**Kick-off: 750 W AC servo motor, 80 mm frame**

Our customer sells servo drives to builders of packaging and small machine tools, and wants a motor under its own name to go with its 220 V drive. We plan 100,000 a year.

The motor gives 750 W at 3000 rpm: 2.39 N m continuous and 7.16 N m peak, with a top speed of 5000 rpm. The drive supplies 5.1 A continuous and 15.3 A peak. It also needs the shaft's position to 17 bits within one turn, known at power-up without movement, over an RS-485 pair with a 5 V supply.

Machines are already drilled for this frame:
- 80 mm square flange, four M6 screws with 10 mm heads on a 90 mm circle
- pilot 70 h7, 3 mm high
- shaft 19 h6, 35 mm long from the face, with a 6 x 6 x 25 key and an M6 thread 20 mm deep
- pulley hubs up to 28 mm long
- leads about 300 mm long, ending in the drive's 2 x 2 (4.2 mm pitch) and 3 x 3 (4.14 mm pitch) plugs

Belts pull 245 N across the shaft at mid-key, and 98 N may act along it. Bearing rating life is 20,000 h at 3000 rpm. Fast indexing calls for a rotor inertia under 1.4 kg cm². Mass is 3.0 kg at most. The body may reach 155 mm behind the mounting face, and the cable exits 20 mm above one flat.

Oil splashes the shaft. The body is to be IP65; the plugs need not be. At rated load in 40 °C air, on a 250 x 250 x 6 mm plate, the winding stays below 130 °C. The shaft must arrive clean and unmarked.

Factory cost is to stay under 50 dollars. The maker is an electric-motor factory whose final assembly is bench work, so nobody should have to set the position sensor against the rotor by hand.

## Design

**What the drive and the machine ask**

At 3000 rpm, 750 W is 750 / 314 = 2.39 N m. The peak is three times that, and so is the drive's peak current, so any saturation of the iron shows up as missing peak torque. The belt pull acts 20.5 mm ahead of the mounting face. Inertia and length pull against each other: a wide, short rotor saves length but is slow to turn.

**A slim rotor**

I take a 41 mm rotor in a 42 mm bore, 53 mm long. Rated torque then needs a shear of 2.39 / (2 x 70 cm³) = 17 kPa at its surface, which surface magnets give without forced cooling. For equal torque, inertia grows with the diameter squared. A 50 mm rotor would bring core and magnets from 0.8 to 1.2 kg cm², and with 0.4 for shaft and rings it would pass the 1.4 limit.

The rotor carries ten poles in two rows of neodymium magnets, bonded on and wrapped in aramid. With twelve slots the cogging repeats every 6 degrees, so the rows stand 3 degrees apart. Magnets are loaf-shaped to make the field near a sine. A brass ring at each end holds the core and is drilled for balance.

**Twelve teeth, each wound alone**

An overlapping winding in a one-piece stator crosses its coils at both ends, which costs length and copper that give no torque. Winding single teeth in a closed ring fails: the slot mouth is 1.5 mm wide, too narrow for a needle that lays 0.87 mm wire. So the stator is twelve T-shaped segments, wound in the open and joined by rib and groove. Each slot holds 68 wires of 0.50 mm², which fills about 39% of its 88 mm².

Each coil has 34 turns of 0.8 mm wire, in layers of ten, nine, eight and seven, and each phase four coils in series, 136 turns. With 1 T in the gap, 5.1 A (7.2 A crest) gives 1.5 x 2 x 136 x 0.933 x 1 T x 0.053 m x 0.021 m x 7.2 A = 3.05 N m. With 28 turns of 0.9 mm wire it would be 2.5 N m, too little once the magnets are warm. At 5000 rpm the back-EMF between two lines crests near 255 V, under the roughly 310 V of a rectified 220 V supply. Warm magnets cost about 8%, so 2.39 N m takes 5.1 x 2.39 / (3.05 x 0.92) = 4.3 A. Phase resistance is about 0.65 ohm, so the copper then loses 3 x 4.3² x 0.65 = 36 W, reckoned cold.

Sheets of electrical steel leave the die as bonded packs. The rotor's are 0.5 mm thick. The stator's are 0.35 mm, because its field alternates at 250 Hz: they cost more, but by estimate they lose 11 W where 0.5 mm sheets would lose 20 W. Formed polyester films line the slots, and glass-filled PBT insulators cap both ends of each tooth. The rear ones hold the coils' pins, and one ring-shaped board joins all twelve coils, so nobody routes joints by hand.

**A rotor that enters from the front**

A pulley hub needs a shoulder to stop on. I make it 24 mm across and 3 mm ahead of the face, which leaves 32 mm of shaft for the hub and serves as the seal's track behind. The front bearing must slide over it, so it is a 6005 with a 25 mm bore. Its 47 mm outside can't pass the 42 mm stator, so the rotor goes in from the front with both bearings on it. It passes a 42.4 mm shoulder in the housing, on which the front bearing stops. A separate seal holder closes the opening.

The belt loads the front bearing with 245 x 118 / 84.5 = 342 N. If 98 N pulls outward, the 110 N preload adds to it: 208 N. The equivalent load is about 0.56 x 342 + 1.87 x 208 = 580 N. Against a capacity of 10.1 kN that gives about 29,000 h.

The holder's spigot clamps the bearing's outer ring, with 0.15 mm left under the flange, so the aluminium seat needs no steel liner. Three M3 screws at only 0.3 N m press with about 500 N each, enough for the 208 N without overloading the flange, which bends to about 100 MPa where A380 yields near 160. The rear 6202 floats against a wave washer and takes up heat growth.

**One casting from flange to rear joint**

An extruded body with a separate front plate would need another sealed joint and would stack errors between pilot, bearing and stator. A pressure die casting in A380 carries all three, and at this volume it serves the cost aim. Four slides form the outside. The corners are relieved to a 79 mm circle, which leaves 0.5 mm beside the M6 heads, and eight lobes take the M3 screws of shield and cover. The core has 0.5 degrees of draft and the lobes' flanks 1.5; the lathe takes little, to stay in the dense skin.

The stator is 0.09 mm larger than its seat. When all is 70 K warmer, the aluminium gives back about half of that, and the rest still presses at about 2 MPa. At a friction of 0.1 that holds some 90 N m, far more than 7.16 N m.

**Position at power-up**

Seventeen bits are steps of 10 arc seconds. A magnetic chip at the shaft's end is cheaper, but errors of tenths of a degree are common with it. An incremental disc has to move before it knows where it is. I use a glass disc with tracks of 256, 255 and 240 lines: their phases identify the line at rest, and each of the 256 lines is divided by 512.

Disc and detector sit in a unit with its own preloaded bearings, so the disc is centred before it meets the motor. A centring error of 0.005 mm at the 14.5 mm track radius is already 71 arc seconds. A thin spring mount keeps the unit from turning but lets it follow the shaft's tilt and heat growth. The poles' zero is stored electronically, with direct current in the winding, so nothing is set by hand.

**Oil outside, wires through**

The seal lip runs at 6.3 m/s at top speed, in heat, so it is fluoro rubber, as are the O-rings and the grommets. The shield's rings are squeezed from 1.5 to 1.2 mm. Each lead enters through a grommet in a moulded block on a silicone gasket. A hexagonal crimp ring in a nest takes pull and twist, and a fork behind it stops push. Three power cores are soldered to the ring board; the earth core goes to a lug on bare metal. The encoder lead plugs into its board through a slot in the cover.

**Building and opening it**

The stator is wound, joined and impregnated, and the hot housing is shrunk over it. Then follow the power lead, rotor, seal holder, rear shield, encoder and cover. Labels, key and a push-on shaft cap come last. The encoder lead can be changed by taking off the cover; a new power lead means taking off encoder and shield as well, and soldering.

**Check against the brief**

- Continuous torque: met by estimate, hot as well as cold. With warm magnets 2.39 N m takes 4.3 A of the drive's 5.1 A; 28 turns would take about 5.3 A. The number of turns is set by the peak below.
- Peak torque: not shown yet. The teeth saturate, so 28 turns would give only 6.8 to 6.9 N m at 15.3 A; 7.16 would take about 16 A, and with warm magnets 16 / 0.92 = 17.4 A. With 34 turns that becomes 17.4 x 28 / 34 = 14.3 A. That is only 7% under the drive's 15.3 A, and how far the teeth saturate is a guess. So a field calculation has to settle tooth width and turns before release, and the peak has to be measured on a warm motor.
- 5000 rpm: met on voltage. With 4.3 A through about 3 mH and 0.65 ohm the 255 V become some 275 V, of 310 V; running to be tested.
- Position: 131,072 steps and angle at rest by design; accuracy to be tested, and the firmware is still to be written. The encoder board is meant for 5 V and an RS-485 pair; its circuit isn't in the model yet and has to be drawn. No hand setting: by design, but storing the zero rests on that firmware.
- Inertia: met, about 1.2 of 1.4 kg cm² (core and magnets 0.8, shaft and rings 0.4).
- Mass: met by estimate, about 2.7 of 3.0 kg (stator 1.0, rotor and bearings 0.9, castings 0.7, the rest small).
- Length: met, 138.4 of 155 mm, over the label. Cable exits: met, 15 of 20 mm.
- Shaft loads and rating life: met, about 29,000 h where 20,000 are asked. The belt bends the shaft to about 7 MPa at its relief groove, where notched C45 bears about 100; grease life in the heat to be tested.
- Flange, pilot, key, end thread, hub length, leads and plugs: met as drawn (80 mm with a 90 mm circle, 70 h7 x 3, 6 x 6 x 25, M6 x 20, 32 mm for a 28 mm hub, about 300 mm, pitches 4.2 and 4.14 mm).
- Shaft fit: missed. The shaft is 35 mm long, but only 32 mm of it is 19 h6. A question for the buyer, still open: does any hub or collar in use need the other 3 mm? If so, the 24 mm shoulder must move back to the face, and seal, holder and front bearing 3 mm back with it.
- IP65 and oil: to be tested. Nitrile grommets would age in this heat, so they are of fluoro rubber, like the O-rings.
- Winding below 130 °C: to be tested. With 28 turns and 0.5 mm sheets, estimates run from 111 to 131 °C, the worst on a bright plate, at about 75 W of loss. The 0.35 mm sheets take 9 W off. The 34 turns, whose added enamel takes some room from the copper, put up to 4 W back. So the worst rise falls from 91 K to 91 x 70 / 75 = 85 K, which makes 125 °C. That is an estimate with 5 K to spare, so a motor has to be measured on such a plate.
- Shaft in transit: covered by the cap; its hold in transport is to be tested.
- Cost: not costed, so the 50 dollars stay open until parts and bench hours are priced for 100,000 a year. Die castings, bonded packs, the ring board and the unlined bearing seat serve it; the stator's thin sheets don't.

Other weak spots: the drive must be set to the measured inductance, about 3 mH by estimate. The coils' outer layer clears its folded film by only 0.02 mm, with 0.1 mm more behind the film, so the first wound segments should be measured there. There is no temperature sensor, so the drive's overload limit has to be set from the measured heating. The casting may be porous where flange and lobes meet, and the blades that core its pockets are slender, so the first shots should be sectioned there.

design.py (build123d, millimetres) builds the pieces and their assembly, and ends with product, the parts list, where each made piece names the folder of its shop programs. Its other words: bodies: what moves as one, the first standing still; joins: how the copies of a body hold; joints: a tree, each at 0 in the pose drawn; loose: taken away before the rest moves; flexible: thin and springy; cables: drawn only; order: each copy with the way it comes from, and how far; show: about six seconds of the product at work; stands: false if it is held, hung or bolted down; mounted: what a wall, door or bench holds; set: formed after fitting; in_place: wound, tied or threaded where it sits; yearly: how many are made in a year; spec: the ratings, loads, sizes and flows of such a product; drives: what moves each axis; tools: tool points with their payload; tolerances: datums, sizes and fits that matter, by piece. Part 1 of 3:

FILE: design.py
"""AC servo motor: 750 W, 3000 rpm, 80 mm frame, with oil seal and 17-bit optical encoder."""
import math
from functools import cache

from build123d import *


# The motor's own frame: z runs from the mounting face to the rear, y toward the cable blocks.
# Flange and shaft end, as standard for the 80 mm frame (IEC 60072 pilot 70 h7, shaft 19 h6)
FRAME, LENGTH = 80, 138.3
FLANGE_T, FLANGE_R = 8, 6
BOLT_PCD, BOLT_HOLE, BOLT_CHAMFER = 90, 6.6, 0.3
PILOT_D, PILOT_H, PILOT_PLAY = 70, 3, 0.015
OUTPUT_D, OUTPUT_L, OUTPUT_USABLE, OUTPUT_PLAY = 19, 35, 32, 0.006
KEY_W, KEY_L, KEYWAY_DEEP, KEY_Z = 6, 25, 3.5, -20.5  # DIN 6885 A 6 x 6 x 25
KEYWAY_W = KEY_W - 0.03  # P9, so the key sits tight
END_THREAD = (6, 20, 23)  # size, thread depth, drilled depth

# Body: a cross with eight lobes, each over a screw
FLAT_W, LOBE_R, ROOT_R = 50, 3, 1
RELIEF_D = 79  # clears the 10 mm heads of M6 mounting bolts
TIE_X, TIE_Y = 21, 36
SHIELD_T, COVER_L = 7, 31
HOUSING_L = LENGTH - COVER_L - SHIELD_T
COVER_Z = HOUSING_L + SHIELD_T
STOCK, GATE_STOCK = 0.5, 0.8  # left on cast faces for the lathe; more where the gate enters
EDGE = 0.5  # lead-in chamfers
PITCH = {2: 0.4, 2.5: 0.45, 3: 0.5, 4: 0.7, 6: 1}
CLEAR = {2: 2.2, 2.5: 2.9, 3: 3.4, 4: 4.5}
DRILL_POINT = 140
# ISO 286, under and over the nominal size: 70 h7, 74 K6, 19 h6, 25 k5 and 15 k5
LIMITS = {"pilot": (-0.03, 0), "stator seat": (-0.015, 0.004), "output": (-0.013, 0), "front journal": (0.002, 0.011), "rear journal": (0.001, 0.009)}

# Bearings: bore, outside, width, outside of the inner ring
FRONT_BEARING = (25, 47, 12, 32)  # 6005
REAR_BEARING = (15, 35, 11, 21.4)  # 6202
ENCODER_BEARING = (12, 21, 5, 14.9)  # 6801
FRONT_BEARING_Z, REAR_BEARING_Z, JOURNAL_FIT = 7, 92, 0.008  # journals k5
CIRCLIP_T, CIRCLIP_GROOVE, CIRCLIP_SLOT = 1.2, 23.9, 1.3  # DIN 471 25 x 1.2
WAVE_OD, WAVE_ID, WAVE_T, WAVE_H, SHIM_T = 34.5, 28, 0.5, 1.7, 0.3
SPACER_T, ENC_WAVE, ENC_SEAT_PLAY = 1, (20.4, 18.6, 0.25), 0.03  # between the encoder's bearings; their seat has a gap for glue

# Housing
RECESS_D, RECESS_DRAFT = 65, 2  # its wall stays as cast, and painted
RECESS_Z, HOLDER_SEAT_D = 6.5, 63.8  # the turned seat under the groove's floor
FRONT_WALL_Z, BOSS_D, BOSS_Z, SHOULDER_D = 9.5, 53, 20.5, 42.4  # the rotor passes through the bearing's shoulder
RIB_T, RIB_Z, RIBS, FRONT_RIBS, SCREW_BOSS_D, SCREW_BOSS_Z = 2.5, 15.5, 6, 4, 7, 17.5
REGISTER_D, REGISTER_Z, CORE_DRAFT, SKIN_STOCK = 74.6, 84, 0.5, 0.3  # face and bore are cut within the dense skin
SLIDE_DRAFT = 1.5  # on the lobes' flanks and the flange's back
SAVER_W, SAVER_Z, SAVER_SPAN = 2.6, 2, 19  # pockets from inside core out the flange under each lobe: width, floor, degrees
BOLT_CORE_D, BOLT_CORE_Z = 5.6, 6  # cored leads for the bolt holes' drill
CAST_R = 0.8
FRONT_RING = (47, 1.5)  # O-ring: bore, cord
FRONT_GLAND_D, FRONT_GLAND_DEEP = 51.2, 1.05
TIE_THREAD, HOLDER_THREAD = (3, 9.5, 11.5), (3, 7.5, 9)
WIRE_SLOT_L, WIRE_SLOT_W, WIRE_SLOT_Z = 12, 5.2, 91.5

# Seal holder, whose spigot clamps the front bearing's outer ring; its boss stays 1 behind the shaft's shoulder
HOLDER_BOSS_D, HOLDER_H, HOLDER_PCD = 50, 2, 57.5
HOLDER_FACE_Z = 3.5  # the floor of the plain groove round the boss, on which the three screw heads stand
HOLDER_MOUTH_D, HOLDER_PLAY = 27, 0.06
HOLDER_GAP, NOSE_D = 0.15, 46.8  # the gap under its flange is more than the bearing's 0.12 of width tolerance
TRACK_D, SEAL_OD, SEAL_W, SEAL_Z, SEAL_FIT = 24, 40, 5, -0.8, 0.25  # bore H8, the seal oversize to ISO 6194

# Rear shield, from its face on the housing
SPIGOT_L, SPIGOT_BORE, SPIGOT_PLAY = 4.5, 68, 0.04
BODY_RING = (72, 1.5)  # O-ring: bore, cord
GROOVE_D, GROOVE_W, GROOVE_AT = 72.2, 2, 1.2
WEB_T, HUB_D, HUB_LEAD, SHAFT_HOLE_D = 3, 42, 0.5, 14
EARTH_R, EARTH_ANGLE, EARTH_Z, EARTH_FACE_D, LUG_ANGLE = 28, 210, -1.5, 8, 310
SHELL_DRAFT = 1

# Encoder cover, from its face on the shield
COVER_END_T, COVER_EDGE_R, COVER_DRAFT = 2.2, 2, 0.9
LEDGE_Z, LEDGE_R = 26, 3.8
NOTCH_Z, NOTCH_R, NOTCH_DRAFT = 5.2, 3.4, 4
SEAT_Y, SEAT_Z = 39.1, 11.5  # flat for the encoder block
LEAD_SLOT_L, LEAD_SLOT_W, LEAD_SLOT_Z = 11, 5.2, 24  # the board plug passes through it

# Stator: twelve segments, each a pack of sheets that leaves the die bonded
SLOTS, STATOR_D, STATOR_BORE, STATOR_SHRINK = 12, 74, 42, 0.09  # a housing 70 K warmer takes half of the shrink fit
STACK_Z, STACK_L, SHEET_T = 29, 53, 0.5  # the rotor's sheets
SHEETS = round(STACK_L / SHEET_T)
STATOR_SHEETS = 151
STATOR_SHEET_T = STACK_L / STATOR_SHEETS  # 0.35, and a trace of bonding varnish
TOOTH_W, SHOE_W, SHOE_Y, NECK_Y, YOKE_Y = 6, 9.4, 21.7, 23.3, 32.4
JOINT_R, JOINT_AT, JOINT_PLAY = 0.8, 35.3, 0.02  # rib and groove between segments
PEG_L, PEG_W, PEG_H, PEG_Y, PEG_PLAY = 3.4, 1.6, 1.5, 34.3, 0.1
LINER_T, LINER_OVER, FLAP_GAP, FLAP_Y = 0.25, 2, 0.1, 21.9  # it stands out past both ends of the stack; its flap ends beside the slot's middle
SADDLE_H, SADDLE_R, BASE_T, BASE_R, POST_R = 3, 0.9, 1.2, 35.4, 35.9  # insulators
INNER_WALL = (8.4, 21.5, 5)  # width, inside radius, height
OUTER_WALL = (4, 8.1, 1.4, 6.2)  # from x, to x, thickness, height
POST_H, BOARD_SEAT_H, PILLAR_W, PILLAR_Y = 5, 7.7, 3.2, 33.45
BOARD_PEG_D, BOARD_PEG_Y, BOARD_NOTCH_W = 1.4, 34.7, 1.6
PIN_D, PIN_L, PIN_X, PIN_END_X, PIN_Y, PIN_DEEP, PIN_FIT = 1.2, 8.5, 5.4, -5.2, 33.75, 3.4, 0.1  # terminal pins, whose knurled feet bite into their posts
WIRE_D, WIRE_PITCH = 0.8, 0.87  # bare copper, and over its enamel
LAYERS = [range(0, 10), range(8, -1, -1), range(1, 9), range(6, -1, -1)]  # rows, from the yoke inward: 34 turns
START_X, END_R, WIRE_TAIL = -0.1, 1.05, 0.9
BOARD_T = 1.6
RING_BOARD_D, RING_BOARD_BORE, COIL_HOLE, CORE_HOLE = 72, 45, 1.5, 1.4
TERMINAL_R, TERMINALS = 27, {"U": 20, "W": 0, "V": -24}  # degrees from the top

# Rotor: two rows of ten magnets, offset against cogging
POLES, SKEW, AIR_GAP, WRAP_T = 10, 3, 0.5, 0.2
MAGNET_W, MAGNET_T, MAGNET_EDGE, NIB_H, GLUE = 10, 3.2, 1.3, 0.6, 0.08
ROTOR_R = STATOR_BORE / 2 - AIR_GAP
CORE_FLAT = ROTOR_R - WRAP_T - MAGNET_T - 2 * GLUE
ROW_L = STACK_L / 2
CORE_BORE, KNURL_FIT, COLLAR_D, NECK_D = 22, 0.05, 29, 19
LIGHTENING_D, LIGHTENING_R = 2.5, 15.2  # a hole under each nib keeps the inertia low
BALANCE_D, BALANCE_T = 37, 3
SEAL_LEAD, TRACK_END, JOURNAL_LEAD = (0.4, 1.1), 4.3, 0.5  # lead-in across and along
RELIEF_W, RELIEF_DEEP = 1, 0.2
TAIL_D, STUB_D, STUB_Z, STUB_L, STUB_PLAY, STUB_THREAD = 12, 8, 109, 9.5, 0.012, (4, 8.5, 11)

# Encoder: three nonius tracks of 256, 255 and 240 lines give the angle within the turn, also at rest
ENC_BEARING_Z = 110
ENC_FACE_Z = ENC_BEARING_Z + 2 * ENCODER_BEARING[2] + SPACER_T
ENC_D, ENC_PLATE_T, ENC_BOSS_D, ENC_LIP_T, ENC_LIP_D, ENC_RIM_H = 48.6, 4, 26, 1, 19, 1
ENC_PAD_D, ENC_PAD_H, ENC_PAD_Y = 6, 0.8, 17.5
HUB_STEP_D, HUB_FLANGE_D, HUB_FLANGE_T, HUB_END = 14.4, 21, 1.2, 1.5
SUB_BOARD_T, SUB_BOARD_R, SUB_BOARD_SPAN = 0.8, (10.9, 21.4), (-155, -25)
DOWEL_D, DOWEL_L, DOWEL_OUT, DOWEL_R, DOWEL_ANGLE, DOWEL_PLAY = 2, 5, 1.2, 15.5, 56, 0.05  # they place the detector under the tracks
DETECTOR_H, DISC_GAP = 0.9, 0.8  # the gap takes up the bearings' widths, and the board's thickness, solder and glue
DISC_D, DISC_BORE, DISC_T, TRACK_R = 33.2, 18, 1, 14.5
DISC_Z = ENC_FACE_Z + SUB_BOARD_T + DETECTOR_H + DISC_GAP
DUST_RING_D, DUST_RING_H, DUST_RING_T, DUST_BOSS_D, DUST_SCREW_X = 46, 5, 1.2, 4.4, 20.7
ARM_T, LED_BOSS_D, LED_D, LED_L, LED_SEAT, LED_PITCH, LED_FOOT_Y = 1, 7, 4.7, 4.8, 9.1, 2.54, -8.4
MAIN_BOARD_Z = ENC_FACE_Z + DUST_RING_H
MAIN_BOARD_D, MAIN_BOARD_BORE, LED_WINDOW, LED_HOLE = 47, 10, 7.6, 0.9
# Two headers, each from the detector outward: plus and minus of the sine and the cosine of the nonius, master and segment tracks
HEADER_NETS = [["+5V", "VREF", "PS_N", "NS_N", "PS_M", "NS_M", "PS_S", "NS_S"], ["GND", "LED", "PC_N", "NC_N", "PC_M", "NC_M", "PC_S", "NC_S"]]
HEADER_R, HEADER_ANGLES, HEADER_PINS, HEADER_PITCH, HEADER_PIN_D, HEADER_HOLE = 19.2, (32, -32), len(HEADER_NETS[0]), 1.27, 0.45, 0.75
SOCKET_W, SOCKET_L, SOCKET_H, SOCKET_PITCH, SOCKET_Y = 9.5, 4.1, 4.25, 1.25, 15  # JST GH, 5 ways
MOUNT_T, MOUNT_BEND_R, MOUNT_D, MOUNT_BORE = 0.3, 2, 42, 28  # spring mount
WING_W, WING_X, WING_END, WING_SCREW_R, WING_SWING = 14, 24.5, 33.4, 30, 6
MOUNT_Z = ENC_FACE_Z - ENC_PLATE_T - ENC_PAD_H - MOUNT_T

# Cable blocks, standing on z = 0 with their leads toward -y
POWER_BLOCK, POWER_BLOCK_AT = (22, 25, 15), 82.5
POWER_SCREWS, POWER_SEAT, POWER_LEAD = [(-7.4, 2.5), (7.4, 2.5)], 10.8, (0, 7.5)
ENCODER_BLOCK, ENCODER_BLOCK_AT = (24, 17.5, 12.9), 128.2
ENCODER_SCREWS, ENCODER_SEAT, ENCODER_LEAD = [(-8.5, -5.2), (8.5, 5.2)], 10.6, (4.5, 6.4)
BLOCK_R, BLOCK_POCKET_R = 1, 2.9
BLOCK_WALL, POCKET_WALL, STOP_D, SEAL_LAND, GASKET_T, GASKET_GAP = 1.6, 1.3, 4.8, 0.8, 1.3, 1
BUSH_T, BUSH_L = 0.8, 3
POWER_ROOM_R = 0.7  # in the corners inside the power block
LEAD_D, CORE_D, SIGNAL_D = 6.3, 1.9, 0.9
GROMMET_HOLE, GROMMET_D, GROMMET_BORE, GROMMET_LIP = 8, 9.4, 6, 1
FERRULE_AF, FERRULE_BORE, FERRULE_L, FERRULE_AT = 8, 5.8, 3, 3.75  # a hexagon, as crimped into the sheath
NEST_PLAY, NEST_W, NEST_RIB, NEST_NECK, NEST_DRAFT = 0.1, 9.6, 1, 6.7, 0.5  # the ring's nest in its block
FORK_W, FORK_H, FORK_T, FORK_NOTCH, FORK_BRIDGE = 9.3, 10, 1, 5.2, 1.8  # the stop behind the ring

# Shaft cap and labels
CAP_WALL = 0.85
CAP_PLAY, CAP_GRIP, CAP_RIB_W, CAP_RIB_L = 0.1, 0.4, 0.6, 10  # three ribs grip the shaft
CAP_BRIM_D, CAP_BEAD, CAP_RIDGE_Y, CAP_GAP, CAP_DRAFT = 35, 0.5, 15.4, 0.2, 0.6
DIMPLE_D, DIMPLE_DEEP = 1.6, 0.15  # in the cap's tip and on the plugs
LABEL_T, REAR_LABEL, REAR_LABEL_Y = 0.1, (46, 26), 9
SIDE_LABEL, SIDE_LABEL_Z = (48, 30), 54

UP = (Align.CENTER, Align.CENTER, Align.MIN)
DOWN = (Align.CENTER, Align.CENTER, Align.MAX)


def slope(degrees):
    return math.tan(math.radians(degrees))


def polar(radius, degrees):
    return radius * math.cos(math.radians(degrees)), radius * math.sin(math.radians(degrees))


def turned_by(point, degrees):
    return tuple(Vector(*point).rotate(Axis.Z, degrees))[:2]


SHIELD_TIES = [turned_by((TIE_X, TIE_Y), 90 * k) for k in range(4)]
COVER_TIES = [turned_by((-TIE_X, TIE_Y), 90 * k) for k in range(4)]
HOLDER_SCREWS = [polar(HOLDER_PCD / 2, 90 + 120 * k) for k in range(3)]
WING_SCREWS = [(-WING_SCREW_R, 0), (WING_SCREW_R, 0)]
PAD_SCREWS = [(0, -ENC_PAD_Y), (0, ENC_PAD_Y)]
DUST_SCREWS = [(-DUST_SCREW_X, 0), (DUST_SCREW_X, 0)]
EARTH_SCREW = polar(EARTH_R, EARTH_ANGLE)
DOWELS = [polar(DOWEL_R, side * DOWEL_ANGLE - 90) for side in (-1, 1)]
LIGHTENING_HOLES = [polar(LIGHTENING_R, 90 + 360 / POLES * (k + 0.5)) for k in range(POLES)]
TOOTH_ANGLES = [360 / SLOTS * (k + 1) for k in range(SLOTS)]
HEADERS_AT = [Rot(0, 0, angle) * Pos(0, -HEADER_R) for angle in HEADER_ANGLES]
HEADER_PLACES = [[turned_by((math.copysign(HEADER_PITCH, angle) * (k - (HEADER_PINS - 1) / 2), -HEADER_R), angle) for k in range(HEADER_PINS)] for angle in HEADER_ANGLES]


def outline(*corners, plane=Plane.XY):
    """A closed outline through corners (u, v), or (u, v, radius) where it is rounded."""
    with BuildSketch(plane) as sketch:
        with BuildLine():
            Polyline(*[c[:2] for c in corners], close=True)
        make_face()
        for u, v, radius in (c for c in corners if len(c) == 3):
            fillet(sketch.vertices().sort_by_distance((u, v, 0))[0], radius)
    return sketch.sketch


def section(*corners):
    """Half a section through the axis, as (radius, z)."""
    return outline(*corners, plane=Plane.XZ)


def tapped(size, deep, drilled):
    """A blind tapped hole, from z = 0 down."""
    core = (size - PITCH[size]) / 2
    point = core / slope(DRILL_POINT / 2)
    with BuildPart() as hole:
        revolve(section((0, 0), (size / 2, 0), (size / 2, -deep), (core, -deep), (core, -drilled), (0, -drilled - point)))
    return hole.part


def pocket(at, radius, ways, reach=9):
    """Room round a screw's head that is open toward one way, or toward two and the corner between."""
    with BuildSketch() as sketch:
        with Locations(at):
            Circle(radius)
            for way in ways:
                Rectangle(reach, 2 * radius, rotation=way, align=(Align.MIN, Align.CENTER))
            if len(ways) == 2:
                Rectangle(reach, reach, rotation=min(ways), align=(Align.MIN, Align.MIN))
    return sketch.sketch


def body_outline(z, inset=0.0):
    """The body's section: four flats, and corners relieved for the mounting bolts. The lobes' flanks lean in from their roots."""
    with BuildSketch(Plane.XY.offset(z)) as sketch:
        half, flat, relief = FRAME / 2 - inset, FLAT_W / 2 - inset, RELIEF_D / 2 - inset
        root = math.sqrt(relief**2 - flat**2)
        crest = flat - (half - root) * slope(SLIDE_DRAFT)
        with BuildLine():
            for k in range(4):
                at = lambda x, y: turned_by((x, y), 90 * k)
                Polyline(at(root, -flat), at(half, -crest), at(half, crest), at(root, flat))
                ThreePointArc(at(root, flat), polar(relief, 45 + 90 * k), at(flat, root))
        make_face()
        fillet([v for v in sketch.vertices() if Vector(v).length > half + 1], LOBE_R - inset)
        fillet([v for v in sketch.vertices() if Vector(v).length < relief + 0.01], ROOT_R + inset)
    return sketch.sketch


# ---------------------------------------------------------------- castings


def cast_bore(z):
    """The radius that the housing's core leaves."""
    return STATOR_D / 2 - SKIN_STOCK + (z - REGISTER_Z + 1) * slope(CORE_DRAFT)


def housing_core():
    """The room inside the casting: round the bearing's boss, between its ribs and screw bosses, and on into the flange under each lobe."""
    end, foot, root = HOUSING_L + STOCK, cast_bore(FRONT_WALL_Z), FRONT_WALL_Z + 2 * CAST_R
    with BuildPart() as saver:
        with BuildSketch(Plane.XY.offset(root)):
            SlotArc(CenterArc((0, 0), foot - SAVER_W / 2, -SAVER_SPAN / 2, SAVER_SPAN), SAVER_W)
        extrude(amount=SAVER_Z - root, taper=SHELL_DRAFT)
        fillet(saver.faces().sort_by(Axis.Z)[0].edges(), CAST_R)
    # half the section of a rib or boss that stands on the front wall, with its draft and its root's radius
    standing = lambda half, top: [(half + 1.5, FRONT_WALL_Z - 1), (half + 1.5, FRONT_WALL_Z), (half + (top - FRONT_WALL_Z) * slope(3), FRONT_WALL_Z, CAST_R), (half, top)]
    rib = outline(*standing(RIB_T / 2, RIB_Z), *[(-c[0], *c[1:]) for c in standing(RIB_T / 2, RIB_Z)[::-1]], plane=Plane.XZ)
    screw_boss = revolve(section((0, FRONT_WALL_Z - 1), *standing(SCREW_BOSS_D / 2, SCREW_BOSS_Z), (0, SCREW_BOSS_Z)))
    with BuildPart() as core:
        revolve(section((0, BOSS_Z), (BOSS_D / 2, BOSS_Z, 1), (BOSS_D / 2 + 0.6, FRONT_WALL_Z, 1.5), (foot, FRONT_WALL_Z, 1), (cast_bore(end), end), (0, end)))
        for k in range(FRONT_RIBS):
            extrude(Rot(0, 0, 360 / FRONT_RIBS * k) * rib, amount=FRAME / 2, mode=Mode.SUBTRACT)
        with Locations(*HOLDER_SCREWS):
            add(screw_boss, mode=Mode.SUBTRACT)
        with Locations(*[Rot(0, 0, math.degrees(math.atan2(y, x))) for x, y in SHIELD_TIES + COVER_TIES]):
            add(saver.part)
    return core.part


@cache
def housing_casting():
    """A pressure die casting. Four slides form the outside, so the body stays square."""
    front, pilot, recess, ledge = -PILOT_H - STOCK, PILOT_D / 2 + STOCK, RECESS_D / 2, HOLDER_SEAT_D / 2 - STOCK
    back = lambda x: FLANGE_T - (x - polar(BOLT_PCD / 2, 45)[0]) * slope(SLIDE_DRAFT)
    seat, floor, shoulder = FRONT_BEARING[1] / 2 - STOCK, RECESS_Z - STOCK, FRONT_BEARING_Z + FRONT_BEARING[2] - STOCK
    lead = revolve(section((0, -SKIN_STOCK), (BOLT_CORE_D / 2 + 0.2, -SKIN_STOCK), (BOLT_CORE_D / 2 - 0.2, BOLT_CORE_Z, CAST_R), (0, BOLT_CORE_Z)))
    core = housing_core()
    with BuildPart() as casting:
        with BuildSketch(Plane.XY.offset(-SKIN_STOCK)):
            RectangleRounded(FRAME, FRAME, FLANGE_R)
        extrude(amount=back(0) + SKIN_STOCK)
        for k in range(4):
            extrude(Rot(0, 0, 90 * k) * section((0, back(0)), (FRAME, back(FRAME)), (FRAME, back(0))), amount=FRAME, both=True, mode=Mode.SUBTRACT)
        extrude(body_outline(0), amount=HOUSING_L + STOCK, dir=(0, 0, 1))
        revolve(section((0, front), (pilot - 0.15, front), (pilot, -SKIN_STOCK, CAST_R), (pilot + 1, -SKIN_STOCK), (pilot + 1, 0), (0, 0)))
        with PolarLocations(BOLT_PCD / 2, 4, 45):
            add(lead, mode=Mode.SUBTRACT)
        revolve(section(
            (0, front), (recess, front), (recess - (HOLDER_FACE_Z - front) * slope(RECESS_DRAFT), HOLDER_FACE_Z), (ledge + 0.1, HOLDER_FACE_Z), (ledge, floor, CAST_R), (seat + 0.1, floor),
            (seat - 0.5, shoulder, CAST_R), (SHOULDER_D / 2 - STOCK, shoulder), (SHOULDER_D / 2 - STOCK - 0.2, BOSS_Z), (0, BOSS_Z)), mode=Mode.SUBTRACT)
        add(core, mode=Mode.SUBTRACT)
    return casting.part


def make_housing():
    pilot, ledge, seat = (PILOT_D - PILOT_PLAY) / 2, HOLDER_SEAT_D / 2, FRONT_BEARING[1] / 2
    floor, shoulder, gland = RECESS_Z, FRONT_BEARING_Z + FRONT_BEARING[2], RECESS_Z + FRONT_GLAND_DEEP
    bore, register = STATOR_D / 2, REGISTER_D / 2
    with BuildPart() as housing:
        add(housing_casting())
        # face, pilot, the seal holder's seat, O-ring step and bearing seat
        revolve(section(
            (0, -FRAME), (FRAME, -FRAME), (FRAME, 0), (pilot, 0), (pilot, EDGE - PILOT_H), (pilot - EDGE, -PILOT_H), (ledge, -PILOT_H),
            (ledge, floor), (FRONT_GLAND_D / 2, floor), (FRONT_GLAND_D / 2, gland), (seat + 0.3, gland), (seat, gland + 0.3),
            (seat, shoulder), (SHOULDER_D / 2, shoulder), (SHOULDER_D / 2, BOSS_Z + 1), (0, BOSS_Z + 1)), mode=Mode.SUBTRACT)
        # the stator's seat, the shield's register and the rear face
        revolve(section(
            (0, STACK_Z), (bore, STACK_Z), (bore, REGISTER_Z - 1), (register, REGISTER_Z), (register, HOUSING_L - 1), (register + 0.4, HOUSING_L),
            (FRAME, HOUSING_L), (FRAME, LENGTH), (0, LENGTH)), mode=Mode.SUBTRACT)
        with PolarLocations(BOLT_PCD / 2, 4, 45):
            Cylinder(BOLT_HOLE / 2, FLANGE_T + 1, align=UP, mode=Mode.SUBTRACT)
            Cone(BOLT_HOLE / 2 + BOLT_CHAMFER, BOLT_CHAMFER, BOLT_HOLE / 2, align=UP, mode=Mode.SUBTRACT)
        with Locations(*[Location((x, y, floor), (180, 0, 0)) for x, y in HOLDER_SCREWS]):
            add(tapped(*HOLDER_THREAD), mode=Mode.SUBTRACT)
        with Locations(*[(x, y, HOUSING_L) for x, y in SHIELD_TIES + COVER_TIES]):
            add(tapped(*TIE_THREAD), mode=Mode.SUBTRACT)
        # the way for the power cores, and two M2.5 for their block
        with BuildSketch(Plane.XZ.offset(-FRAME / 2)):
            with Locations((0, WIRE_SLOT_Z)):
                SlotOverall(WIRE_SLOT_L, WIRE_SLOT_W)
            with Locations(*[(x, POWER_BLOCK_AT + y) for x, y in POWER_SCREWS]):
                Circle(2.5 / 2)
        extrude(amount=FRAME / 8, mode=Mode.SUBTRACT)
    return housing.part


HOLDER_BACK_Z = RECESS_Z - HOLDER_GAP


@cache
def seal_holder_casting():
    back, nose, rim, boss = HOLDER_BACK_Z + GATE_STOCK, FRONT_BEARING_Z + STOCK, HOLDER_SEAT_D / 2 + STOCK, HOLDER_BOSS_D / 2
    with BuildPart() as casting:
        revolve(section(
            (NOSE_D / 2 + STOCK, nose), (NOSE_D / 2 + STOCK + 0.1, back), (rim, back), (rim - 0.15, HOLDER_FACE_Z), (boss + 0.2, HOLDER_FACE_Z, 0.6), (boss, -HOLDER_H, 0.5),
            (HOLDER_MOUTH_D / 2 - 0.4, -HOLDER_H), (HOLDER_MOUTH_D / 2 - 0.3, SEAL_Z + STOCK), (SEAL_OD / 2 - 0.9, SEAL_Z + STOCK, 0.8), (SEAL_OD / 2 - 0.4, nose)))
    return casting.part


def make_seal_holder():
    back, nose, rim, seat = HOLDER_BACK_Z, FRONT_BEARING_Z, (HOLDER_SEAT_D - HOLDER_PLAY) / 2, SEAL_OD / 2
    with BuildPart() as holder:
        add(seal_holder_casting())
        revolve(section(
            (0, -FRAME), (HOLDER_MOUTH_D / 2, -FRAME), (HOLDER_MOUTH_D / 2, SEAL_Z), (seat, SEAL_Z), (seat, nose - 1.8), (seat + 0.6, nose), (NOSE_D / 2 - 0.3, nose),
            (NOSE_D / 2, nose - 0.3), (NOSE_D / 2, back), (rim - EDGE, back), (rim, back - EDGE), (rim, HOLDER_FACE_Z - 1), (FRAME, HOLDER_FACE_Z - 1), (FRAME, FRAME), (0, FRAME)),
            mode=Mode.SUBTRACT)
        with Locations(*HOLDER_SCREWS):
            Hole(CLEAR[3] / 2)
    return holder.part


SHIELD_SEAT_Z = REAR_BEARING_Z - HOUSING_L + REAR_BEARING[2] + WAVE_H + SHIM_T
SHIELD_HUB_Z = REAR_BEARING_Z - HOUSING_L - HUB_LEAD


@cache
def rear_shield_casting():
    front, back, web = -SPIGOT_L - STOCK, SHIELD_T + SPIGOT_L + STOCK, SHIELD_T - WEB_T
    spigot, inside, seat, hub = REGISTER_D / 2 + STOCK, SPIGOT_BORE / 2, REAR_BEARING[1] / 2 - STOCK, SHIELD_HUB_Z - STOCK
    with BuildPart() as casting:
        extrude(body_outline(-GATE_STOCK), amount=SHIELD_T + GATE_STOCK + STOCK, dir=(0, 0, 1), taper=SHELL_DRAFT)
        Cylinder(inside + 1, FRAME, mode=Mode.SUBTRACT)
        revolve(section(
            (spigot + 0.1, 0), (spigot - 0.1, front), (inside + 0.5, front), (inside, web, 1), (HUB_D / 2 + 0.6, web, 1), (HUB_D / 2, hub), (seat + 0.1, hub),
            (seat - 0.5, SHIELD_SEAT_Z - STOCK, 0.8), (SHAFT_HOLE_D / 2 - 0.3, SHIELD_SEAT_Z - STOCK), (SHAFT_HOLE_D / 2 - 0.5, SHIELD_T), (inside + 0.2, SHIELD_T, 0.5),
            (inside + 0.5, back), (spigot - 0.1, back), (spigot + 0.1, SHIELD_T)))
        with BuildSketch(Plane.XY.offset(web + 1)):
            with PolarLocations((HUB_D + SPIGOT_BORE) / 4, RIBS):
                Rectangle((SPIGOT_BORE - HUB_D) / 2 + 3, RIB_T + 0.5)
        extrude(amount=-web, taper=3)
        for (x, y), top in [*[(at, 0.5) for at in WING_SCREWS], (EARTH_SCREW, EARTH_Z - STOCK)]:
            with Locations((x, y, top)):
                Cone(SCREW_BOSS_D / 2, SCREW_BOSS_D / 2 + 0.3, web + 1 - top, align=UP)
    return casting.part


def spigot_section(face, way):
    """A spigot with its O-ring groove, from the face outward: (radius, z)."""
    r, z = (REGISTER_D - SPIGOT_PLAY) / 2, lambda along: face + way * along
    return [(r, z(0)), (r, z(GROOVE_AT)), (GROOVE_D / 2, z(GROOVE_AT)), (GROOVE_D / 2, z(GROOVE_AT + GROOVE_W)), (r, z(GROOVE_AT + GROOVE_W)),
            (r, z(SPIGOT_L - EDGE)), (r - EDGE, z(SPIGOT_L))]


def make_rear_shield():
    seat, hub, clear = REAR_BEARING[1] / 2, SHIELD_HUB_Z, SPIGOT_BORE / 2 - 0.5
    with BuildPart() as shield:
        add(rear_shield_casting())
        revolve(section(
            (FRAME, 0), *spigot_section(0, -1), (clear, -SPIGOT_L), (clear, hub), (seat + EDGE, hub), (seat, hub + EDGE), (seat, SHIELD_SEAT_Z),
            (SHAFT_HOLE_D / 2, SHIELD_SEAT_Z), (SHAFT_HOLE_D / 2, FRAME), (0, FRAME), (0, -FRAME), (FRAME, -FRAME)), mode=Mode.SUBTRACT)
        revolve(section((FRAME, SHIELD_T), *spigot_section(SHIELD_T, 1), (0, SHIELD_T + SPIGOT_L), (0, FRAME), (FRAME, FRAME)), mode=Mode.SUBTRACT)
        with Locations(*SHIELD_TIES, *COVER_TIES):
            Hole(CLEAR[3] / 2)
        with Locations(*WING_SCREWS, EARTH_SCREW):
            Hole(3 / 2)  # M3
        with Locations((*EARTH_SCREW, EARTH_Z)):
            Cylinder(EARTH_FACE_D / 2, 2 * STOCK, align=DOWN, mode=Mode.SUBTRACT)  # bare metal for the earth lug
    return shield.part


def cover_notches():
    """The room over each of the shield's screws, open to the lobe's two sides."""
    with BuildPart() as notches:
        for k in range(4):
            extrude(Pos(0, 0, -GATE_STOCK) * pocket(SHIELD_TIES[k], NOTCH_R, [90 * k, 90 + 90 * k]), amount=NOTCH_Z + GATE_STOCK, dir=(0, 0, 1), taper=NOTCH_DRAFT)
    return notches.part


@cache
def encoder_cover_casting():
    mouth, floor, notches = REGISTER_D / 2 - 0.4, COVER_L - COVER_END_T, cover_notches()
    with BuildPart() as casting:
        extrude(body_outline(-GATE_STOCK, 0.1), amount=COVER_L + GATE_STOCK, dir=(0, 0, 1), taper=COVER_DRAFT)
        fillet(casting.faces().sort_by(Axis.Z)[-1].edges(), COVER_EDGE_R)
        revolve(section((0, -GATE_STOCK), (mouth, -GATE_STOCK), (mouth - floor * slope(2 * COVER_DRAFT), floor, 0.8), (0, floor)), mode=Mode.SUBTRACT)
        for k in range(4):
            # a ledge for each of its own screws
            ledge = Pos(0, 0, COVER_L) * pocket(COVER_TIES[k], LEDGE_R + 0.25, [90 + 90 * k, 180 + 90 * k])
            extrude(ledge, amount=COVER_L - LEDGE_Z, dir=(0, 0, -1), taper=3, mode=Mode.SUBTRACT)
        add(notches, mode=Mode.SUBTRACT)
    return casting.part


def make_encoder_cover():
    register, deep = REGISTER_D / 2, SPIGOT_L + 0.5
    with BuildPart() as cover:
        add(encoder_cover_casting())
        revolve(section((0, -FRAME), (FRAME, -FRAME), (FRAME, 0), (register + 0.3, 0), (register, 0.8), (register, deep), (register - 1, deep + 1), (0, deep + 1)), mode=Mode.SUBTRACT)
        with Locations(*COVER_TIES):
            Hole(CLEAR[3] / 2)
        # the encoder block's seat, the way for its lead, and two M2.5
        with Locations((0, SEAT_Y, SEAT_Z)):
            Box(FLAT_W + 2, 2, COVER_L, align=(Align.CENTER, Align.MIN, Align.MIN), mode=Mode.SUBTRACT)
        with BuildSketch(Plane.XZ.offset(-FRAME / 2)):
            with Locations((0, LEAD_SLOT_Z)):
                SlotOverall(LEAD_SLOT_L, LEAD_SLOT_W)
            with Locations(*[(-x, ENCODER_BLOCK_AT - COVER_Z + y) for x, y in ENCODER_SCREWS]):
                Circle(2.5 / 2)
        extrude(amount=FRAME / 8, mode=Mode.SUBTRACT)
    return cover.part


# ---------------------------------------------------------------- rotor


def shaft_steps():
    """The shaft's steps from its tip to its tail: radius, where each starts and where it ends."""
    steps = {"output": (OUTPUT_D - OUTPUT_PLAY, OUTPUT_USABLE - OUTPUT_L), "seal track": (TRACK_D, TRACK_END), "front journal": (FRONT_BEARING[0] + JOURNAL_FIT, FRONT_BEARING_Z + FRONT_BEARING[2]),
             "collar": (COLLAR_D, STACK_Z - BALANCE_T), "core seat": (CORE_BORE + KNURL_FIT, STACK_Z + STACK_L + BALANCE_T + EDGE), "neck": (NECK_D, REAR_BEARING_Z),
             "rear journal": (REAR_BEARING[0] + JOURNAL_FIT, REAR_BEARING_Z + REAR_BEARING[2]),
             "tail": (TAIL_D, STUB_Z), "stub": (STUB_D - STUB_PLAY, STUB_Z + STUB_L)}
    starts = [-OUTPUT_L] + [end for _, end in steps.values()]
    return {name: (d / 2, start, end) for (name, (d, end)), start in zip(steps.items(), starts)}


def shaft_section():
    """(radius, z) of the front end and of the rear end, with a lead-in on each step. A hub stops on the square shoulder; the bearing passes clear over the seal's track."""
    (output, tip, stop), (track, _, track_end), (journal, _, shoulder), (collar, _, stack), *rear = shaft_steps().values()
    front = [(output - EDGE, tip), (output, tip + EDGE), (output, stop), (track - SEAL_LEAD[0], stop), (track, stop + SEAL_LEAD[1]), (track, track_end), (journal, track_end + JOURNAL_LEAD),
             (journal, shoulder), (collar - EDGE, shoulder), (collar, shoulder + EDGE), (collar, stack)]
    return front, [corner for r, start, end in rear for corner in ((r, start), (r, end - EDGE), (r - EDGE, end))]


def shaft_grooves():
    """The circlip's groove, and the grinding wheel's relief at four shoulders: (floor radius, from z, width)."""
    steps = shaft_steps()
    (output, _, stop), (front, _, front_end), (rear, rear_start, _), (stub, stub_start, _) = (steps[name] for name in ("output", "front journal", "rear journal", "stub"))
    return [(output - RELIEF_DEEP, stop - RELIEF_W, RELIEF_W), (CIRCLIP_GROOVE / 2, FRONT_BEARING_Z - CIRCLIP_SLOT, CIRCLIP_SLOT), (front - RELIEF_DEEP, front_end - RELIEF_W, RELIEF_W),
            (rear - RELIEF_DEEP, rear_start, RELIEF_W), (stub - RELIEF_DEEP, stub_start, RELIEF_W)]


def make_shaft():
    front, rear = shaft_section()
    with BuildPart() as shaft:
        revolve(section((0, -OUTPUT_L), *front, *rear, (0, STUB_Z + STUB_L)))
        for floor, z, width in shaft_grooves():
            revolve(section((floor, z), (COLLAR_D, z), (COLLAR_D, z + width), (floor, z + width)), mode=Mode.SUBTRACT)
        with BuildSketch(Plane.XZ.offset(KEYWAY_DEEP - OUTPUT_D / 2)):
            with Locations((0, KEY_Z)):
                SlotOverall(KEY_L, KEYWAY_W, rotation=90)
        extrude(amount=-KEY_W, mode=Mode.SUBTRACT)
        with Locations(Location((0, 0, -OUTPUT_L), (180, 0, 0))):
            add(tapped(*END_THREAD), mode=Mode.SUBTRACT)
            Cone(END_THREAD[0] / 2 - 0.5, END_THREAD[0] / 2 + 0.5, 1, align=DOWN, mode=Mode.SUBTRACT)
        with Locations((0, 0, STUB_Z + STUB_L)):
            add(tapped(*STUB_THREAD), mode=Mode.SUBTRACT)
            Cone(STUB_THREAD[0] / 2 - 0.5, STUB_THREAD[0] / 2 + 0.5, 1, align=DOWN, mode=Mode.SUBTRACT)
    return shaft.part


def rotor_corners():
    """Ten flats for the magnets, with a nib between each two."""
    x = MAGNET_W / 2 + GLUE
    pole = [(x, CORE_FLAT + NIB_H), (x, CORE_FLAT), (-x, CORE_FLAT), (-x, CORE_FLAT + NIB_H)]
    return [turned_by(p, 360 / POLES * k) for k in range(POLES) for p in pole]


def make_rotor_lamination():
    with BuildPart() as sheet:
        extrude(outline(*rotor_corners()), amount=SHEET_T, dir=(0, 0, 1))
        Hole(CORE_BORE / 2)
        with Locations(*LIGHTENING_HOLES):
            Hole(LIGHTENING_D / 2)
    return sheet.part


def magnet_outline():
    """A loaf: its thin edges make the field a sine."""
    x, foot = MAGNET_W / 2, CORE_FLAT + GLUE
    with BuildSketch() as sketch:
        with BuildLine():
            Polyline((-x, foot + MAGNET_EDGE), (-x, foot), (x, foot), (x, foot + MAGNET_EDGE))
            ThreePointArc((x, foot + MAGNET_EDGE), (0, foot + MAGNET_T), (-x, foot + MAGNET_EDGE))
        make_face()
    return sketch.sketch


def make_magnet():
    with BuildPart() as magnet:
        extrude(magnet_outline(), amount=ROW_L, dir=(0, 0, 1))
    return magnet.part


def make_magnet_epoxy():
    """Beds one row of magnets on the core, and fills the room under the wrap."""
    with BuildPart() as epoxy:
        with BuildSketch():
            Circle(ROTOR_R - WRAP_T)
            add(outline(*rotor_corners()), mode=Mode.SUBTRACT)
            with PolarLocations(0, POLES):
                add(magnet_outline(), mode=Mode.SUBTRACT)
        extrude(amount=ROW_L)
    return epoxy.part


def make_tube(bore, outside, length):
    with BuildPart() as tube:
        Cylinder(outside / 2, length, align=UP)
        Hole(bore / 2)
    return tube.part


def make_magnet_wrap():
    return make_tube(2 * (ROTOR_R - WRAP_T), 2 * ROTOR_R, STACK_L)


def make_balance_ring():
    """One at each end holds sheets and magnets, and is a plane for balancing; what is drilled from it differs from rotor to rotor"""
    return make_tube(CORE_BORE, BALANCE_D, BALANCE_T)


def make_key():
    with BuildPart() as key:
        with BuildSketch():
            SlotOverall(KEY_L, KEY_W)
        extrude(amount=KEY_W)
        chamfer(key.edges().filter_by(Plane.XY), 0.3)
    return key.part


CAP_DEEP = OUTPUT_USABLE - CAP_GAP


def make_shaft_cap():
    """Its brim's back is z = 0; three ribs grip the shaft's tip, and its ridge covers the key."""
    bore, grip, end = (OUTPUT_D + CAP_PLAY) / 2, (OUTPUT_D - CAP_GRIP) / 2, -CAP_DEEP - CAP_WALL
    flare = CAP_DEEP * slope(CAP_DRAFT)
    brim, ridge = CAP_BRIM_D / 2, KEY_W / 2 + 0.1
    with BuildPart() as cap:
        revolve(section(
            (0, 0), (brim, 0), (brim - 0.1, -CAP_WALL - CAP_BEAD, 0.3), (brim - 1, -CAP_WALL - CAP_BEAD, 0.3), (brim - 1.2, -CAP_WALL),
            (bore + CAP_WALL + flare, -CAP_WALL, 0.8), (bore + CAP_WALL, end, 0.5), (0, end)))
        with BuildSketch(Plane.XY.offset(end)):
            with Locations((0, CAP_RIDGE_Y / 2)):
                RectangleRounded(2 * (ridge + CAP_WALL), CAP_RIDGE_Y, 0.6)
        extrude(amount=CAP_DEEP + CAP_WALL / 2, taper=-CAP_DRAFT)
        revolve(section((0, 0), (bore + flare + EDGE, 0), (bore + flare, -EDGE), (bore, -CAP_DEEP), (0, -CAP_DEEP)), mode=Mode.SUBTRACT)
        rib = section((grip, -CAP_DEEP), (grip, CAP_RIB_L / 2 - CAP_DEEP), (bore + flare, CAP_RIB_L - CAP_DEEP), (bore + flare, -CAP_DEEP))
        for angle in (30, 150, 270):
            extrude(Rot(0, 0, angle) * rib, amount=CAP_RIB_W / 2, both=True)
        with BuildSketch(Plane.XY.offset(-CAP_DEEP)):
            Rectangle(2 * ridge, CAP_RIDGE_Y - CAP_WALL, align=(Align.CENTER, Align.MIN))
        extrude(amount=CAP_DEEP + 1, taper=-CAP_DRAFT, mode=Mode.SUBTRACT)
        with Locations((0, 0, end)):
            Cone(DIMPLE_D / 2, DIMPLE_D / 4, DIMPLE_DEEP, align=UP, mode=Mode.SUBTRACT)
    return cap.part


# ---------------------------------------------------------------- stator: each segment's tooth lies along +y


def stator_outline():
    half = 180 / SLOTS
    side = [(SHOE_W / 2, STATOR_BORE / 2 - 2), (SHOE_W / 2, SHOE_Y), (TOOTH_W / 2, NECK_Y, 2 * LINER_T), (TOOTH_W / 2, YOKE_Y, LINER_T),
            (YOKE_Y * slope(half), YOKE_Y), (STATOR_D * slope(half), STATOR_D)]
    with BuildSketch() as sketch:
        add(outline(*side, *[(-c[0], *c[1:]) for c in side[::-1]]))
        Circle((STATOR_D + STATOR_SHRINK) / 2, mode=Mode.INTERSECT)
        Circle(STATOR_BORE / 2, mode=Mode.SUBTRACT)
        with Locations(polar(JOINT_AT, 90 + half)):
            Circle(JOINT_R)
        with Locations(polar(JOINT_AT, 90 - half)):
            Circle(JOINT_R + JOINT_PLAY, mode=Mode.SUBTRACT)
        with Locations((0, PEG_Y)):
            SlotOverall(PEG_L, PEG_W, mode=Mode.SUBTRACT)
    return sketch.sketch


def make_stator_lamination():
    with BuildPart() as sheet:
        extrude(stator_outline(), amount=STATOR_SHEET_T, dir=(0, 0, 1))
    return sheet.part


LINER_L = STACK_L + 2 * LINER_OVER


def liner_corners():
    """The film's side away from the coil: from the shoe's tip, along flank and yoke, and back over the coil as a flap between the phases."""
    beside = lambda y: (y * slope(180 / SLOTS) - FLAP_GAP / math.cos(math.pi / SLOTS), y)
    return [(SHOE_W / 2, SHOE_Y), (TOOTH_W / 2, NECK_Y), (TOOTH_W / 2, YOKE_Y), beside(YOKE_Y), beside(FLAP_Y)]


def liner_film(corners):
    """The film, bent round these corners; z = 0 is the stack's middle."""
    corners = [Vector(*corner) for corner in corners]
    inward = [(b - a).normalized().rotate(Axis.Z, -90) for a, b in zip(corners, corners[1:])]
    mitres = [(a + b) / (1 + a.dot(b)) for a, b in zip(inward[:1] + inward, inward + inward[-1:])]
    folded = lambda points, radius: [(p.X, p.Y, radius) if 0 < k < len(points) - 1 else (p.X, p.Y) for k, p in enumerate(points)]
    with BuildPart() as film:
        extrude(outline(*folded(corners, 2 * LINER_T), *folded([p + m * LINER_T for p, m in zip(corners, mitres)], LINER_T)[::-1]), amount=LINER_L / 2, both=True)
    return film.part


def make_slot_liner():
    """One film wraps one side of a coil. It is formed to the tooth with its flap open, and the flap is folded over once the coil is wound."""
    return liner_film(liner_corners())


def make_winding_resin():
    """The stator is impregnated as a whole; only what sets in a slot, between two flaps and in its mouth, is drawn"""
    flap, yoke, mouth = FLAP_Y / math.cos(math.pi / SLOTS) - 0.1, YOKE_Y / math.cos(math.pi / SLOTS) - 0.1, STATOR_BORE / 2 + 0.2
    side = [(0.7, mouth), (0.95, flap), (FLAP_GAP, flap), (FLAP_GAP, yoke)]
    with BuildPart() as resin:
        extrude(outline(*side, *[(-x, y) for x, y in side[::-1]]), amount=STACK_L, dir=(0, 0, 1))
    return resin.part


def insulator_body(radius, inner_high):
    """Stands on the stack's end, z = 0, with a peg in the yoke. It keeps to the sheet's outline, so it backs the liners' ends, and lifts the coil over them."""
    wide, inside, _ = INNER_WALL
    saddle, shoe = TOOTH_W / 2, [(SHOE_W / 2, STATOR_BORE / 2 - 2), (SHOE_W / 2, SHOE_Y), (TOOTH_W / 2, NECK_Y)]
    with BuildPart() as insulator:
        with BuildSketch():
            with Locations((0, YOKE_Y)):
                Rectangle(2 * OUTER_WALL[1], radius, align=(Align.CENTER, Align.MIN))
            Circle(radius, mode=Mode.INTERSECT)
        extrude(amount=BASE_T)
        extrude(outline((-saddle, 0), (saddle, 0), (saddle, SADDLE_H, SADDLE_R), (-saddle, SADDLE_H, SADDLE_R), plane=Plane.XZ.offset(-YOKE_Y)), amount=YOKE_Y - NECK_Y + 0.3, dir=(0, -1, 0))
        with BuildSketch():
            add(outline(*shoe, *[(-x, y) for x, y in shoe[::-1]]))
            Rectangle(wide, STATOR_D, mode=Mode.INTERSECT)
            Circle(inside, mode=Mode.SUBTRACT)
        extrude(amount=inner_high, dir=(0, 0, 1), taper=0.6)
        with BuildSketch():
            with Locations((0, PEG_Y)):
                SlotOverall(PEG_L - PEG_PLAY, PEG_W - PEG_PLAY)
        extrude(amount=-PEG_H, taper=1)
    return insulator.part

def make_tooth_insulator():
    """For the front end: the coil lies on its saddle between two walls."""
    x0, x1, thick, top = OUTER_WALL
    with BuildPart() as insulator:
        add(insulator_body(BASE_R, INNER_WALL[2]))
        with BuildSketch(Plane.XY.offset(BASE_T)):
            with Locations(*[(side * (x0 + x1) / 2, YOKE_Y + thick / 2) for side in (-1, 1)]):
                Rectangle(x1 - x0, thick)
        extrude(amount=top - BASE_T, taper=1)
    return insulator.part


def make_terminal_insulator():
    """For the rear end: two posts hold the coil's pins; inner wall and pillar carry the connection board, and a peg places it."""
    x0, x1, _, _ = OUTER_WALL
    with BuildPart() as insulator:
        add(insulator_body(POST_R, BOARD_SEAT_H))
        for x, y, wide, top in [(-(x0 + x1) / 2, YOKE_Y, x1 - x0, POST_H), ((x0 + x1) / 2, YOKE_Y, x1 - x0, POST_H), (0, PILLAR_Y, PILLAR_W, BOARD_SEAT_H)]:
            with BuildSketch(Plane.XY.offset(BASE_T)):
                with Locations((x, y)):
                    Rectangle(wide, POST_R, align=(Align.CENTER, Align.MIN))
                Circle(POST_R, mode=Mode.INTERSECT)
            extrude(amount=top - BASE_T, taper=0.6)
        with Locations((0, BOARD_PEG_Y, BOARD_SEAT_H)):
            Cone(BOARD_PEG_D / 2, BOARD_PEG_D / 2 - 0.2, BOARD_T - 0.1, align=UP)
        with Locations((PIN_END_X, PIN_Y, POST_H), (PIN_X, PIN_Y, POST_H)):
            Cylinder((PIN_D - PIN_FIT) / 2, PIN_DEEP, align=DOWN, mode=Mode.SUBTRACT)
    return insulator.part


def make_pin(d, length, point):
    with BuildPart() as pin:
        Cylinder(d / 2, length, align=UP)
        chamfer(pin.edges().filter_by(GeomType.CIRCLE), point)
    return pin.part


RING_BOARD_Z = STACK_Z + STACK_L + BOARD_SEAT_H
LEAD_Y = PIN_Y - (PIN_D + WIRE_D) / 2


def coil_corners():
    """The wire's corners from its start pin to its end pin, z = 0 being the stack's front: (x, z, bend radius, y after the bend).
    It steps to its next row in the bend that leads down the +x flank. Its ends lie against the pins, where the winder wraps and solders them"""
    build = lambda layer: WIRE_D / 2 + 0.01 + layer * WIRE_PITCH
    row_y = lambda row: YOKE_Y - LINER_T - build(row)
    top = STACK_L + SADDLE_H + build(len(LAYERS) - 1)
    x, y = START_X, LEAD_Y
    corners = [(PIN_X + WIRE_TAIL, top, 0, y), (x, top, END_R, y)]
    for layer, rows in enumerate(LAYERS):
        side, over, radius = TOOTH_W / 2 + LINER_T + build(layer), SADDLE_H + build(layer), SADDLE_R + build(layer)
        for row in rows:
            corners += [(x, STACK_L + over, radius, y), *[(*at, radius, row_y(row)) for at in ((side, STACK_L + over), (side, -over), (-side, -over))]]
            x, y = -side, row_y(row)
    return corners + [(x, top, END_R, LEAD_Y), (WIRE_TAIL + PIN_END_X, top, 0, LEAD_Y)]


def make_coil():
    corners = coil_corners()
    places = [Vector(x, 0, z) for x, z, _, _ in corners]
    start = end = places[0] + (0, LEAD_Y, 0)
    steps = 8  # intervals between the points along a bend
    with BuildPart() as coil:
        with BuildLine():
            for before, corner, after, (_, _, radius, y) in zip(places, places[1:], places[2:], corners[1:]):
                into, out = (corner - before).normalized(), (after - corner).normalized()
                centre = corner + (out - into) * radius
                bend = [centre + into * v - out * u + (0, end.Y + (y - end.Y) * k / steps, 0) for k in range(steps + 1) for u, v in [polar(radius, 90 * k / steps)]]
                Line(end, bend[0])
                if math.isclose(y, end.Y):
                    ThreePointArc(bend[::steps // 2])
                else:
                    Spline(bend, tangents=(into, out), tangent_scalars=(1, 1))
                end = bend[-1]
            Line(end, places[-1] + (0, end.Y, 0))
        with BuildSketch(Plane(start, z_dir=(1, 0, 0))):
            Circle(WIRE_D / 2)
        sweep()
    return coil.part


COIL_STARTS, COIL_ENDS = ([turned_by((x, PIN_Y), a) for a in TOOTH_ANGLES] for x in (PIN_X, PIN_END_X))
TERMINAL_PLACES = {phase: polar(TERMINAL_R, 90 + a) for phase, a in TERMINALS.items()}


def make_connection_board():
    with BuildPart() as board:
        with BuildSketch():
            Circle(RING_BOARD_D / 2)
            Circle(RING_BOARD_BORE / 2, mode=Mode.SUBTRACT)
            with PolarLocations(RING_BOARD_D / 2, SLOTS, 90):
                SlotCenterToCenter(RING_BOARD_D - 2 * BOARD_PEG_Y, BOARD_NOTCH_W, mode=Mode.SUBTRACT)
            with Locations(*COIL_STARTS, *COIL_ENDS):
                Circle(COIL_HOLE / 2, mode=Mode.SUBTRACT)
            with Locations(*TERMINAL_PLACES.values()):
                Circle(CORE_HOLE / 2, mode=Mode.SUBTRACT)
        extrude(amount=BOARD_T)
    return board.part


# ---------------------------------------------------------------- encoder

ENC_NOSE_Z = ENC_BEARING_Z - ENC_LIP_T - ENC_FACE_Z
DUST_RING_PLAY, DUST_PARTING_Z = 0.1, DUST_RING_H / 2


@cache
def encoder_housing_casting():
    """Its rear face, which carries the detector board and the dust ring, is z = 0."""
    seat, back, lip = ENCODER_BEARING[1] / 2 - 0.4, ENC_RIM_H + GATE_STOCK, ENC_NOSE_Z + ENC_LIP_T + STOCK
    with BuildPart() as casting:
        revolve(section(
            (ENC_D / 2 + 0.15, back), (ENC_D / 2 - 0.05, -ENC_PLATE_T, 0.5), (ENC_BOSS_D / 2 + 0.3, -ENC_PLATE_T, 0.8), (ENC_BOSS_D / 2, ENC_NOSE_Z, 0.5),
            (ENC_LIP_D / 2 - 0.5, ENC_NOSE_Z), (ENC_LIP_D / 2 - 0.4, lip), (seat - 0.5, lip), (seat, STOCK), (DUST_RING_D / 2 - 0.6, STOCK), (DUST_RING_D / 2 - 0.4, back)))
        with Locations(*[(x, y, -ENC_PLATE_T - ENC_PAD_H) for x, y in PAD_SCREWS]):
            Cone(ENC_PAD_D / 2, ENC_PAD_D / 2 + 0.2, 2 * ENC_PAD_H, align=UP)
    return casting.part


def make_encoder_housing():
    seat, lip, rim = (ENCODER_BEARING[1] + ENC_SEAT_PLAY) / 2, ENC_NOSE_Z + ENC_LIP_T, (DUST_RING_D + DUST_RING_PLAY) / 2
    with BuildPart() as housing:
        add(encoder_housing_casting())
        revolve(section(
            (0, -FRAME), (ENC_LIP_D / 2, -FRAME), (ENC_LIP_D / 2, lip), (seat, lip), (seat, -0.3), (seat + 0.3, 0), (rim, 0), (rim, ENC_RIM_H - 0.3), (rim + 0.3, ENC_RIM_H),
            (FRAME, ENC_RIM_H), (FRAME, FRAME), (0, FRAME)), mode=Mode.SUBTRACT)
        with Locations(*PAD_SCREWS):
            Hole(2.5 / 2)  # M2.5
        with Locations(*DUST_SCREWS):
            Hole(2 / 2)  # M2
        with Locations(*DOWELS):
            Hole(DOWEL_D / 2)
    return housing.part


HUB_L = DISC_Z + HUB_END - STUB_Z
HUB_FIT, DISC_PLAY, HUB_BORE_L = 0.006, 0.06, STUB_L + 1.5


def hub_section():
    """(radius, z) of the outside: journal, the bearing's step, the disc's flange and its spigot."""
    journal, spigot, step, face = (ENCODER_BEARING[0] + HUB_FIT) / 2, (DISC_BORE - DISC_PLAY) / 2, ENC_FACE_Z - STUB_Z, DISC_Z - STUB_Z
    return [(journal - 0.3, 0), (journal, 0.3), (journal, step), (HUB_STEP_D / 2, step), (HUB_STEP_D / 2, face - HUB_FLANGE_T), (HUB_FLANGE_D / 2, face - HUB_FLANGE_T),
            (HUB_FLANGE_D / 2, face), (spigot, face), (spigot, HUB_L - 0.3), (spigot - 0.3, HUB_L)]


def make_encoder_hub():
    bore, deep = STUB_D / 2, HUB_BORE_L
    with BuildPart() as hub:
        revolve(section(*hub_section(), (0, HUB_L), (0, deep + bore / slope(DRILL_POINT / 2)), (bore, deep), (bore, 0.3), (bore + 0.3, 0)))
        Hole(CLEAR[4] / 2)
    return hub.part


def make_bearing_spacer():
    return make_tube(ENCODER_BEARING[0] + 0.1, HUB_STEP_D, SPACER_T)


def make_code_disc():
    return make_tube(DISC_BORE, DISC_D, DISC_T)


def make_dust_ring():
    """Closes the gap between housing and main board, and holds the emitter behind the disc."""
    r, arm = DUST_RING_D / 2, DUST_RING_H - ARM_T
    with BuildPart() as ring:
        revolve(section((r - 0.04, 0), (r, DUST_PARTING_Z), (r - 0.04, DUST_RING_H), (r - DUST_RING_T - 0.08, DUST_RING_H), (r - DUST_RING_T + 0.02, 0)))
        with Locations(*DUST_SCREWS):
            Cone(DUST_BOSS_D / 2 - 0.1, DUST_BOSS_D / 2, DUST_RING_H, align=UP)
            Hole(CLEAR[2] / 2)
        with BuildSketch(Plane.XY.offset(arm)):
            add(pocket((0, -TRACK_R), LED_BOSS_D / 2 + 0.6, [-90]))
            Circle(r - DUST_RING_T / 2, mode=Mode.INTERSECT)
        extrude(amount=ARM_T)
        with Locations((0, -TRACK_R, DUST_RING_H)):
            Cone(LED_BOSS_D / 2, LED_BOSS_D / 2 - 0.1, LED_SEAT - DUST_RING_H, align=UP)
            Hole(LED_D / 2 + 0.03)
    return ring.part


def make_emitter():
    """A TO-46 can: its flange bears on z = 0 and its collimating lens looks down; the leads are bent over into the main board."""
    with BuildPart() as led:
        revolve(section((0, 1), (2.7, 1), (2.7, 0), (LED_D / 2, 0), (LED_D / 2, 1.3 - LED_L), (2, 1.3 - LED_L), (2, -LED_L, 1.25), (0, -LED_L)))
        reach, foot = TRACK_R + LED_FOOT_Y, DUST_RING_H - LED_SEAT - 0.5
        for x in (-LED_PITCH / 2, LED_PITCH / 2):
            with BuildLine():
                FilletPolyline((x, 0, 0.5), (x, 0, 3), (x, reach, 3), (x, reach, foot), radius=1)
            with BuildSketch(Plane((x, 0, 0.5))):
                Rectangle(0.5, 0.5)
            sweep()
    return led.part


def detector_outline():
    (inner, outer), (start, end) = SUB_BOARD_R, SUB_BOARD_SPAN
    with BuildSketch() as sketch:
        with BuildLine():
            ThreePointArc(polar(outer, start), polar(outer, (start + end) / 2), polar(outer, end))
            Line(polar(outer, end), polar(inner, end))
            ThreePointArc(polar(inner, end), polar(inner, (start + end) / 2), polar(inner, start))
            Line(polar(inner, start), polar(outer, start))
        make_face()
    return sketch.sketch


def make_detector_board():
    with BuildPart() as board:
        extrude(detector_outline(), amount=SUB_BOARD_T, dir=(0, 0, 1))
        with Locations(*DOWELS):
            Hole((DOWEL_D + DOWEL_PLAY) / 2)
    return board.part


LED_FEET = [(-LED_PITCH / 2, LED_FOOT_Y), (LED_PITCH / 2, LED_FOOT_Y)]


def make_encoder_board():
    with BuildPart() as board:
        with BuildSketch():
            Circle(MAIN_BOARD_D / 2)
            for places, d in [([(0, 0)], MAIN_BOARD_BORE), ([(0, -TRACK_R)], LED_WINDOW), (DUST_SCREWS, CLEAR[2]), (LED_FEET, LED_HOLE), (sum(HEADER_PLACES, []), HEADER_HOLE)]:
                with Locations(*places):
                    Circle(d / 2, mode=Mode.SUBTRACT)
        extrude(amount=BOARD_T)
    return board.part
